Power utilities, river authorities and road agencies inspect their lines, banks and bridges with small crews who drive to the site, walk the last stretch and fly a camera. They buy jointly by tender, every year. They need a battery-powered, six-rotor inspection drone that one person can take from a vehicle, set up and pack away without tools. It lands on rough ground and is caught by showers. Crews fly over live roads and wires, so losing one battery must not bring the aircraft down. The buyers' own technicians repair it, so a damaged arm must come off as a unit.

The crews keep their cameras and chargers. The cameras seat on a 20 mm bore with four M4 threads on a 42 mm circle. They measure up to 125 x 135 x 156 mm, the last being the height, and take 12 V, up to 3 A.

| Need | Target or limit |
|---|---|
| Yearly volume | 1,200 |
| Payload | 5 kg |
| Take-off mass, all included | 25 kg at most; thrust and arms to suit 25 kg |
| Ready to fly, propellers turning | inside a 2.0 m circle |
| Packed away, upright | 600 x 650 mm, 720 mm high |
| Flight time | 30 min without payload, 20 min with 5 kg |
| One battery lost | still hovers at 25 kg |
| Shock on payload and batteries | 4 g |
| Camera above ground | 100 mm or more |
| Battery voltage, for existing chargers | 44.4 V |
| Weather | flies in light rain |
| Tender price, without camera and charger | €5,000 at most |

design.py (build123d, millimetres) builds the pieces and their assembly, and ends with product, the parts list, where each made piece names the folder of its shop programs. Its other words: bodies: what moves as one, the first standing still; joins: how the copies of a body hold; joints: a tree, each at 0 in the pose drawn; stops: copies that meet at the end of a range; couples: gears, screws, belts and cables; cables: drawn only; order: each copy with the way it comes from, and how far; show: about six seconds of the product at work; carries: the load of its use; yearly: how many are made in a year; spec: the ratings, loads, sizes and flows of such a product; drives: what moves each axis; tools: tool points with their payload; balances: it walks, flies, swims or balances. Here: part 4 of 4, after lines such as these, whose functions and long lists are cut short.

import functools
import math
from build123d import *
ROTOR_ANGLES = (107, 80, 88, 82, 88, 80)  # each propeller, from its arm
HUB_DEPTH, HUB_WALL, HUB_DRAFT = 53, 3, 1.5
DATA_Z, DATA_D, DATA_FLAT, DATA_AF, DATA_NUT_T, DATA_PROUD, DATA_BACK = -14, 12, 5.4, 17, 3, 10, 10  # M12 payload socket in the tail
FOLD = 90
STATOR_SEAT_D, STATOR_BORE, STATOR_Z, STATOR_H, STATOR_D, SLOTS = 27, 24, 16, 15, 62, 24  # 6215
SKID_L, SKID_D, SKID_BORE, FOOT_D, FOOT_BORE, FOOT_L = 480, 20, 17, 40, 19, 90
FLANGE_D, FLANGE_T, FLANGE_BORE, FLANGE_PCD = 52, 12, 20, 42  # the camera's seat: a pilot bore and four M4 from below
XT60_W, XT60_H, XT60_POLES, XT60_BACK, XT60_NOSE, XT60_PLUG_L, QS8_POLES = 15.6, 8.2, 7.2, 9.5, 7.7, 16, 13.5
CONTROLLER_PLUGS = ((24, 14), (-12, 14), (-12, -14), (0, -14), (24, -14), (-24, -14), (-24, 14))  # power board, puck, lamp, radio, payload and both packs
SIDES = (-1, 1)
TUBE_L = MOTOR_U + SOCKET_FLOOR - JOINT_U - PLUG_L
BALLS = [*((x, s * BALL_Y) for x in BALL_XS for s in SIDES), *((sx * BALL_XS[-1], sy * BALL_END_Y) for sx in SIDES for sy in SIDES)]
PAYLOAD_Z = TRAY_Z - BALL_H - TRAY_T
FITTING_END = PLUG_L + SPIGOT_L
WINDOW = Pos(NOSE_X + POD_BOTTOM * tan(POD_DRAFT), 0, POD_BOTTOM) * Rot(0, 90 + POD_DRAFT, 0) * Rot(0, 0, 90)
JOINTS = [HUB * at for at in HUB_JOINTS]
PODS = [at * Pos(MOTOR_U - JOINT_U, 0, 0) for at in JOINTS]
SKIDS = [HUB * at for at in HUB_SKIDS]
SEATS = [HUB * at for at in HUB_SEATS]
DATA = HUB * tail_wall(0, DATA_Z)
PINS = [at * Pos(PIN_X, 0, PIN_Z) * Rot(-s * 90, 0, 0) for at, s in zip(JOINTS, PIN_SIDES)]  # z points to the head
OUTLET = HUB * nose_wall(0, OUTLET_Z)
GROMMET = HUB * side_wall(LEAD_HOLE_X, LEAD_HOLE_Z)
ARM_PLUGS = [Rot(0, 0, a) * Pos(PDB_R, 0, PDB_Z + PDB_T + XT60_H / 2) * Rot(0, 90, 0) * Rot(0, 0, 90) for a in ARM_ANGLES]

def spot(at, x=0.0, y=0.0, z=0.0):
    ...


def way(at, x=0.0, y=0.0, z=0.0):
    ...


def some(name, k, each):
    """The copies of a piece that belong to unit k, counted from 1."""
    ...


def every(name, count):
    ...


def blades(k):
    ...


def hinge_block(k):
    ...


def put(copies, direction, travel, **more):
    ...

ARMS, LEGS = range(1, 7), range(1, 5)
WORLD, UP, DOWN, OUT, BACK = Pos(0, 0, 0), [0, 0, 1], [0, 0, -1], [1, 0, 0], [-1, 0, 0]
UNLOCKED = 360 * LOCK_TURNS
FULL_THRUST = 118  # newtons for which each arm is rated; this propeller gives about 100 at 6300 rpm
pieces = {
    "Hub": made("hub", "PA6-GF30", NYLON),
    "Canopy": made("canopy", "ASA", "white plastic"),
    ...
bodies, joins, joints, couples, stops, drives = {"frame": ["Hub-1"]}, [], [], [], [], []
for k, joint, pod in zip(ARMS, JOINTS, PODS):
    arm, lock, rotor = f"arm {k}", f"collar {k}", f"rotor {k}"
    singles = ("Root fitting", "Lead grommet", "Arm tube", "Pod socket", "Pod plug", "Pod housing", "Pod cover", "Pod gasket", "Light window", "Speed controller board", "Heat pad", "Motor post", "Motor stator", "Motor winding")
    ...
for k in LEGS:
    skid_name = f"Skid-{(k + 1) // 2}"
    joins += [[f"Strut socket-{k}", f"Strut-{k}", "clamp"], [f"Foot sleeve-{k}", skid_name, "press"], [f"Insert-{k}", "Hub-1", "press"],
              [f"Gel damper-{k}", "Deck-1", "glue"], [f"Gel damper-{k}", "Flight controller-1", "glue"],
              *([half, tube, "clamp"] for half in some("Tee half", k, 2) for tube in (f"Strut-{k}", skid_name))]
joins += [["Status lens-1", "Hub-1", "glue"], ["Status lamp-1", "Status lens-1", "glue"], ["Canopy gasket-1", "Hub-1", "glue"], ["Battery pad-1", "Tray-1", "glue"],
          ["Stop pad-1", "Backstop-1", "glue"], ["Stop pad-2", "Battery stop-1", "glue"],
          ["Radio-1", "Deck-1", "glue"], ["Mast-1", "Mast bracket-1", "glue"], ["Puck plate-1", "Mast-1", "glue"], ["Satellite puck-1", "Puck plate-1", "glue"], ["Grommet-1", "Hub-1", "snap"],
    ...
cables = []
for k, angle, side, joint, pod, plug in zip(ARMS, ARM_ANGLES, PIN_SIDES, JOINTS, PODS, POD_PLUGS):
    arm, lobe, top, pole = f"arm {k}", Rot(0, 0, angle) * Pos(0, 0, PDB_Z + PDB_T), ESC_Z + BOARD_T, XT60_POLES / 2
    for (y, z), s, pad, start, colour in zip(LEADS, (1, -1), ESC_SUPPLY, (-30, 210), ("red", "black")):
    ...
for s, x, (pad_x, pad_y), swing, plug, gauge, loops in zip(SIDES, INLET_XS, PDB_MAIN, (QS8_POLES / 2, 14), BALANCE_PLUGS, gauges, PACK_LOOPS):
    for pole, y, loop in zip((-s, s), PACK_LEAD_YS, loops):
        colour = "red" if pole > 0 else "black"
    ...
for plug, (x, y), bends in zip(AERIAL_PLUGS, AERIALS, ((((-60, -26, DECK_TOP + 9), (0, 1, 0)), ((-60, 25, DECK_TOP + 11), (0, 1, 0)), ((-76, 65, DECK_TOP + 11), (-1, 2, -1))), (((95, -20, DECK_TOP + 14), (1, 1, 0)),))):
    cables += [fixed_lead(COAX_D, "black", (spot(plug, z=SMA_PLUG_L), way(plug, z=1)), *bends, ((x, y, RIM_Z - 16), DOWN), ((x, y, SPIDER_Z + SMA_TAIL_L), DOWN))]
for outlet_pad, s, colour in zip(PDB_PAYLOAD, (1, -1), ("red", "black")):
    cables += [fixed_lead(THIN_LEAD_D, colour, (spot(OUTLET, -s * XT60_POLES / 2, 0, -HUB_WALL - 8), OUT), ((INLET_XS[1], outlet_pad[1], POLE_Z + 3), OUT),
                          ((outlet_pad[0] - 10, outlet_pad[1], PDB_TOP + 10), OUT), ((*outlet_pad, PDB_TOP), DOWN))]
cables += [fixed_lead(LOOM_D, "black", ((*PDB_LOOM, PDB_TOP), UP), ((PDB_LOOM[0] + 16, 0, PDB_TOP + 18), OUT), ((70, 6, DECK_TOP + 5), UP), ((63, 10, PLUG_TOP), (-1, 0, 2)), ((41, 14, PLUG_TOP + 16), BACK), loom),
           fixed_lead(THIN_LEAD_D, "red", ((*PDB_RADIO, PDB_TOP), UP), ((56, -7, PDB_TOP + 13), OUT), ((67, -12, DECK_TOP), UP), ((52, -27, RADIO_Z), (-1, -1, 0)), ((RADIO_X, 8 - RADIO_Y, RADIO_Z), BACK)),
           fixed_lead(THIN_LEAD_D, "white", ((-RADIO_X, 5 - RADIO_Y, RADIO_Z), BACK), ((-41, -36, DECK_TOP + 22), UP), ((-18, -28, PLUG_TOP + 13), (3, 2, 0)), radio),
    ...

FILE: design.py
# Each arm's leads are made up on the bench, through its fitting and grommet; each controller's leads end in their plug, and each aerial's lead comes with its jack and plug.
# The motor's leads are left long, drawn through the grommets and the board, then soldered and cropped from below, in view, before the cover goes on. The order leaves cables out
order = [put(every("Hub", 1), UP, 0), put(every("Insert", 4), UP, 40),
         {"put": ["Payload socket-1"], "path": [[6 * v for v in way(OUTLET, z=-1)], [0, 0, 60]]}, put(every("Payload socket screw", 2), way(OUTLET, z=1), 15),
         put(every("Battery socket", 2), UP, 60), put(every("Battery socket screw", 4), DOWN, 15), put("Status lens-1", UP, 30), put("Status lamp-1", OUT, 15),
         {"put": ["Data socket-1"], "path": [[(HUB_WALL + DATA_PROUD + 2) * v for v in way(DATA, z=-1)], [0, 0, 60]]}, put("Data socket nut-1", way(DATA, z=1), 15), put("Data socket cap-1", way(DATA, z=1), 15),
         put(every("Aerial jack", 2), UP, 60), put(every("Aerial jack nut", 2), DOWN, 15), put("Spider-1", UP, 60)]
for k, seat in zip(LEGS, SEATS):
    order += [put(f"Nut plate-{k}", UP, 60), put(f"Strut socket-{k}", way(seat, z=-1), 30), put(some("Strut socket screw", k, 4), way(seat, z=-1), 50),
              put(f"Strut-{k}", way(seat, z=-1), 50), put(f"Strut pinch screw-{k}", way(seat, x=1), 15)]
order += [put(every("Bracket nut", 2), way(GROMMET, z=-1), 6), put("Grommet-1", way(GROMMET, z=1), 7),
          put(every("Hanger", 4), DOWN, 20), put(every("Hanger screw", 4), UP, 60), put("Backstop-1", OUT, 15), put(every("Backstop screw", 2), OUT, 15), put("Stop pad-1", BACK, 15),
          {"group": "payload plate", "steps": [put("Payload flange-1", UP, 0), put("Payload plate-1", UP, 15), put(every("Flange screw", 4), UP, 15)]},
          {"group": "tray", "steps": [put("Tray-1", UP, 0), put(every("Tray rail", 2), DOWN, 20), put(every("Rail screw", 6), UP, 15),
                                      put(every("Damping ball", len(BALLS)), DOWN, 15), put("@payload plate", DOWN, 20),
                                      put(every("Drop pin", 4), DOWN, 30), put(every("Drop pin screw", 4), UP, 15), put("Battery pad-1", UP, 15)]},
          put("@tray", DOWN, 40), put(every("Tray screw", 8), DOWN, 15)]
for k, at in enumerate(SKIDS, 1):
    order += [put(f"Skid-{k}", way(at, z=-1), 30)]
    for leg in (2 * k - 1, 2 * k):
        order += [*(put(half, way(at, y=s), 20) for half, s in zip(some("Tee half", leg, 2), SIDES)),
                  put(some("Tee screw", leg, 4)[:2], way(at, y=-1), 20), put(some("Tee screw", leg, 4)[2:], way(at, y=1), 20)]
    order += [put(sleeve, way(at, x=s), FOOT_L + 5) for sleeve, s in zip(some("Foot sleeve", k, 2), SIDES)]
for k, joint in zip(ARMS, JOINTS):
    out, up, down, left, right = way(joint, x=1), way(joint, z=1), way(joint, z=-1), way(joint, y=1), way(joint, y=-1)
    outer, inner, pins, washers = some("Bearing outer ring", k, 2), some("Bearing inner ring", k, 2), some("Pod pin screw", k, 4), some("Friction washer", k, 2)
    head, tip, face = way(PINS[k - 1], z=1), way(PINS[k - 1], z=-1), way(joint * WINDOW, z=1)
    order += [put(some("Block sleeve", k, 4), down, 10), put(hinge_block(k), out, 50),
              {"group": f"collar {k}", "steps": [put(f"Lock collar-{k}", out, 0), put(f"Collar O-ring-{k}", out, 15)]},
              {"group": f"root {k}", "steps": [put(f"Root fitting-{k}", out, 0), put(washers[0], head, 10), put(washers[1], tip, 10), put(f"Lead grommet-{k}", out, FITTING_END),
                                               put(f"Arm tube-{k}", out, 50), *(put(one, side, 15) for one, side in zip(some("Root pin", k, 2), (right, left)))]},
              put(f"@root {k}", out, 50), put(f"Hinge spring-{k}", head, 15), put(f"Hinge pin-{k}", head, 50),
              put(some("Block screw", k, 4), down, 15),  # only now, so that the cheeks have closed freely on the washers
              put(f"@collar {k}", out, TUBE_L + 40), put(f"Pod socket-{k}", out, 50),
              {"group": f"bell {k}", "steps": [put(f"Bell-{k}", up, 0), put(f"Motor shaft-{k}", up, 40), put(some("Trim screw", k, 2), up, 10)]},
              {"group": f"pod {k}", "steps": [put(f"Motor post-{k}", up, 0), put([outer[0], inner[0]], down, 20), put([outer[1], inner[1]], up, 20),
                                              put([f"Motor stator-{k}", f"Motor winding-{k}", f"Motor rotor-{k}"], up, 30), put(f"Wave washer-{k}", up, 15), put(f"@bell {k}", up, 40),
                                              put(f"Shaft circlip-{k}", down, 10), put(f"Pod housing-{k}", down, 40), put(some("Phase grommet", k, 3), down, 6),
                                              put(some("Motor screw", k, 4), down, 30), put(f"Light window-{k}", face, 10), put(some("Window screw", k, 2), face, 10)]},
              put(f"@pod {k}", out, 55), put(pins[:2], right, 10), put(pins[2:], left, 10),
              {"put": [f"Pod plug-{k}"], "path": [[60 * v for v in out], [30 * v for v in down]]},
              put(f"Speed controller board-{k}", down, 25), put(some("Board screw", k, 2), down, 15),
              {"group": f"cover {k}", "steps": [put(f"Pod cover-{k}", up, 0), put(f"Heat pad-{k}", up, 10), put(f"Pod gasket-{k}", up, 10)]},
              put(f"@cover {k}", down, 15), put(some("Cover screw", k, 4), down, 15)]
order += [{"group": "power board", "steps": [put("Power board-1", UP, 0), put(every("Arm socket", 6), UP, 15)]}, put("@power board", UP, 50), put(every("Standoff", 4), UP, 20),
          *(put(f"Arm plug-{k}", way(at, z=1), XT60_NOSE + 2) for k, at in zip(ARMS, ARM_PLUGS)), put("Deck-1", UP, 20),
          *(put(some("Spoke screw", k, 4), way(at, z=1), 15) for k, at in zip(ARMS, JOINTS)), put(every("Deck screw", 4), UP, 15), put(every("Gel damper", 4), UP, 15), put("Flight controller-1", UP, 20),
          put(every("Signal plug", len(CONTROLLER_PLUGS)), UP, 10), put("Radio-1", UP, 20), put("Aerial plug-1", BACK, 10), put("Aerial plug-2", OUT, 10),
          put("Canopy gasket-1", UP, 40), put("Canopy-1", UP, 60), put(every("Canopy screw", 6), UP, 30),
          {"group": "mast", "steps": [put("Mast bracket-1", UP, 0), put("Mast-1", UP, 30), put("Puck plate-1", UP, 20), put("Satellite puck-1", UP, 15)]},
          put("@mast", way(GROMMET, z=1), 20), put(every("Bracket screw", 2), way(GROMMET, z=1), 15)]
for k, joint in zip(ARMS, JOINTS):
    up, washers = way(joint, z=1), some("Blade washer", k, 4)
    order += [put(f"Propeller yoke-{k}", up, 15), put(washers[::2], up, 15), put(blades(k), up, 20), put(washers[1::2], up, 15), put(f"Propeller cap-{k}", up, 15),
              put(some("Yoke screw", k, 4), up, 25), put(some("Pivot screw", k, 2), up, 20)]
order += [put("Battery pack-1", BACK, 220), put("Battery pack-2", BACK, 220), {"put": every("Battery strap", 2), "in_place": "wound"}, put("Stop knob-1", [0, -1, 0], 15), put("Stop knob-2", [0, 1, 0], 15),
          {"group": "stop", "steps": [put("Battery stop-1", UP, 0), put("Stop pad-2", OUT, 15)]}, {"put": ["@stop"], "path": [[0, 0, 14], [-40, 0, 0]]},
          put(every("Battery plug", 2), DOWN, 10), put(every("Balance plug", 2), BACK, 30), put(every("Aerial", 2), DOWN, 10)]


def spun(turns):
    """Whole turns, neighbours the opposite way, ending square to the arm."""
    return {f"spin {k}": (-1) ** k * 360 * turns + 90 - ROTOR_ANGLES[k - 1] for k in ARMS}


def freed(share):
    return {name: share * to for k in ARMS for name, to in ((f"lock {k}.turn", UNLOCKED), (f"pivot {k}a", 90), (f"pivot {k}b", -90))}


def folded(angle):
    return {f"fold {k}": angle for k in ARMS}


product = {
    "name": "Hexacopter inspection drone",
    "yearly": 1200,
    "pieces": pieces,
    "bodies": bodies,
    "joins": joins,
    "joints": joints,
    "couples": couples,
    "stops": stops,
    "drives": drives,
    "cables": cables,
    "order": order,
    "tools": [{"on": "Payload flange-1", "at": [0, 0, PAYLOAD_Z - FLANGE_T], "payload_kg": 5}],
    "carries": [{"on": ["Payload flange-1"], "newtons": 49}],
    "balances": True,
    "show": [{"move": spun(3), "seconds": 2, "steady": True}, {"move": freed(1), "seconds": 0.7}, {"move": folded(FOLD), "seconds": 1}, {"move": folded(0), "seconds": 1},
             {"move": freed(0), "seconds": 0.7}, {"move": spun(5), "seconds": 1.3, "steady": True}],
    "spec": {"grams": 14500, "size": [None, None, 680], "volts": 44.4,
             "loads": [{"on": "Motor post-1", "newtons": FULL_THRUST, "way": way(PODS[0], z=1), "at": spot(PODS[0], z=STATOR_Z)}]},
}
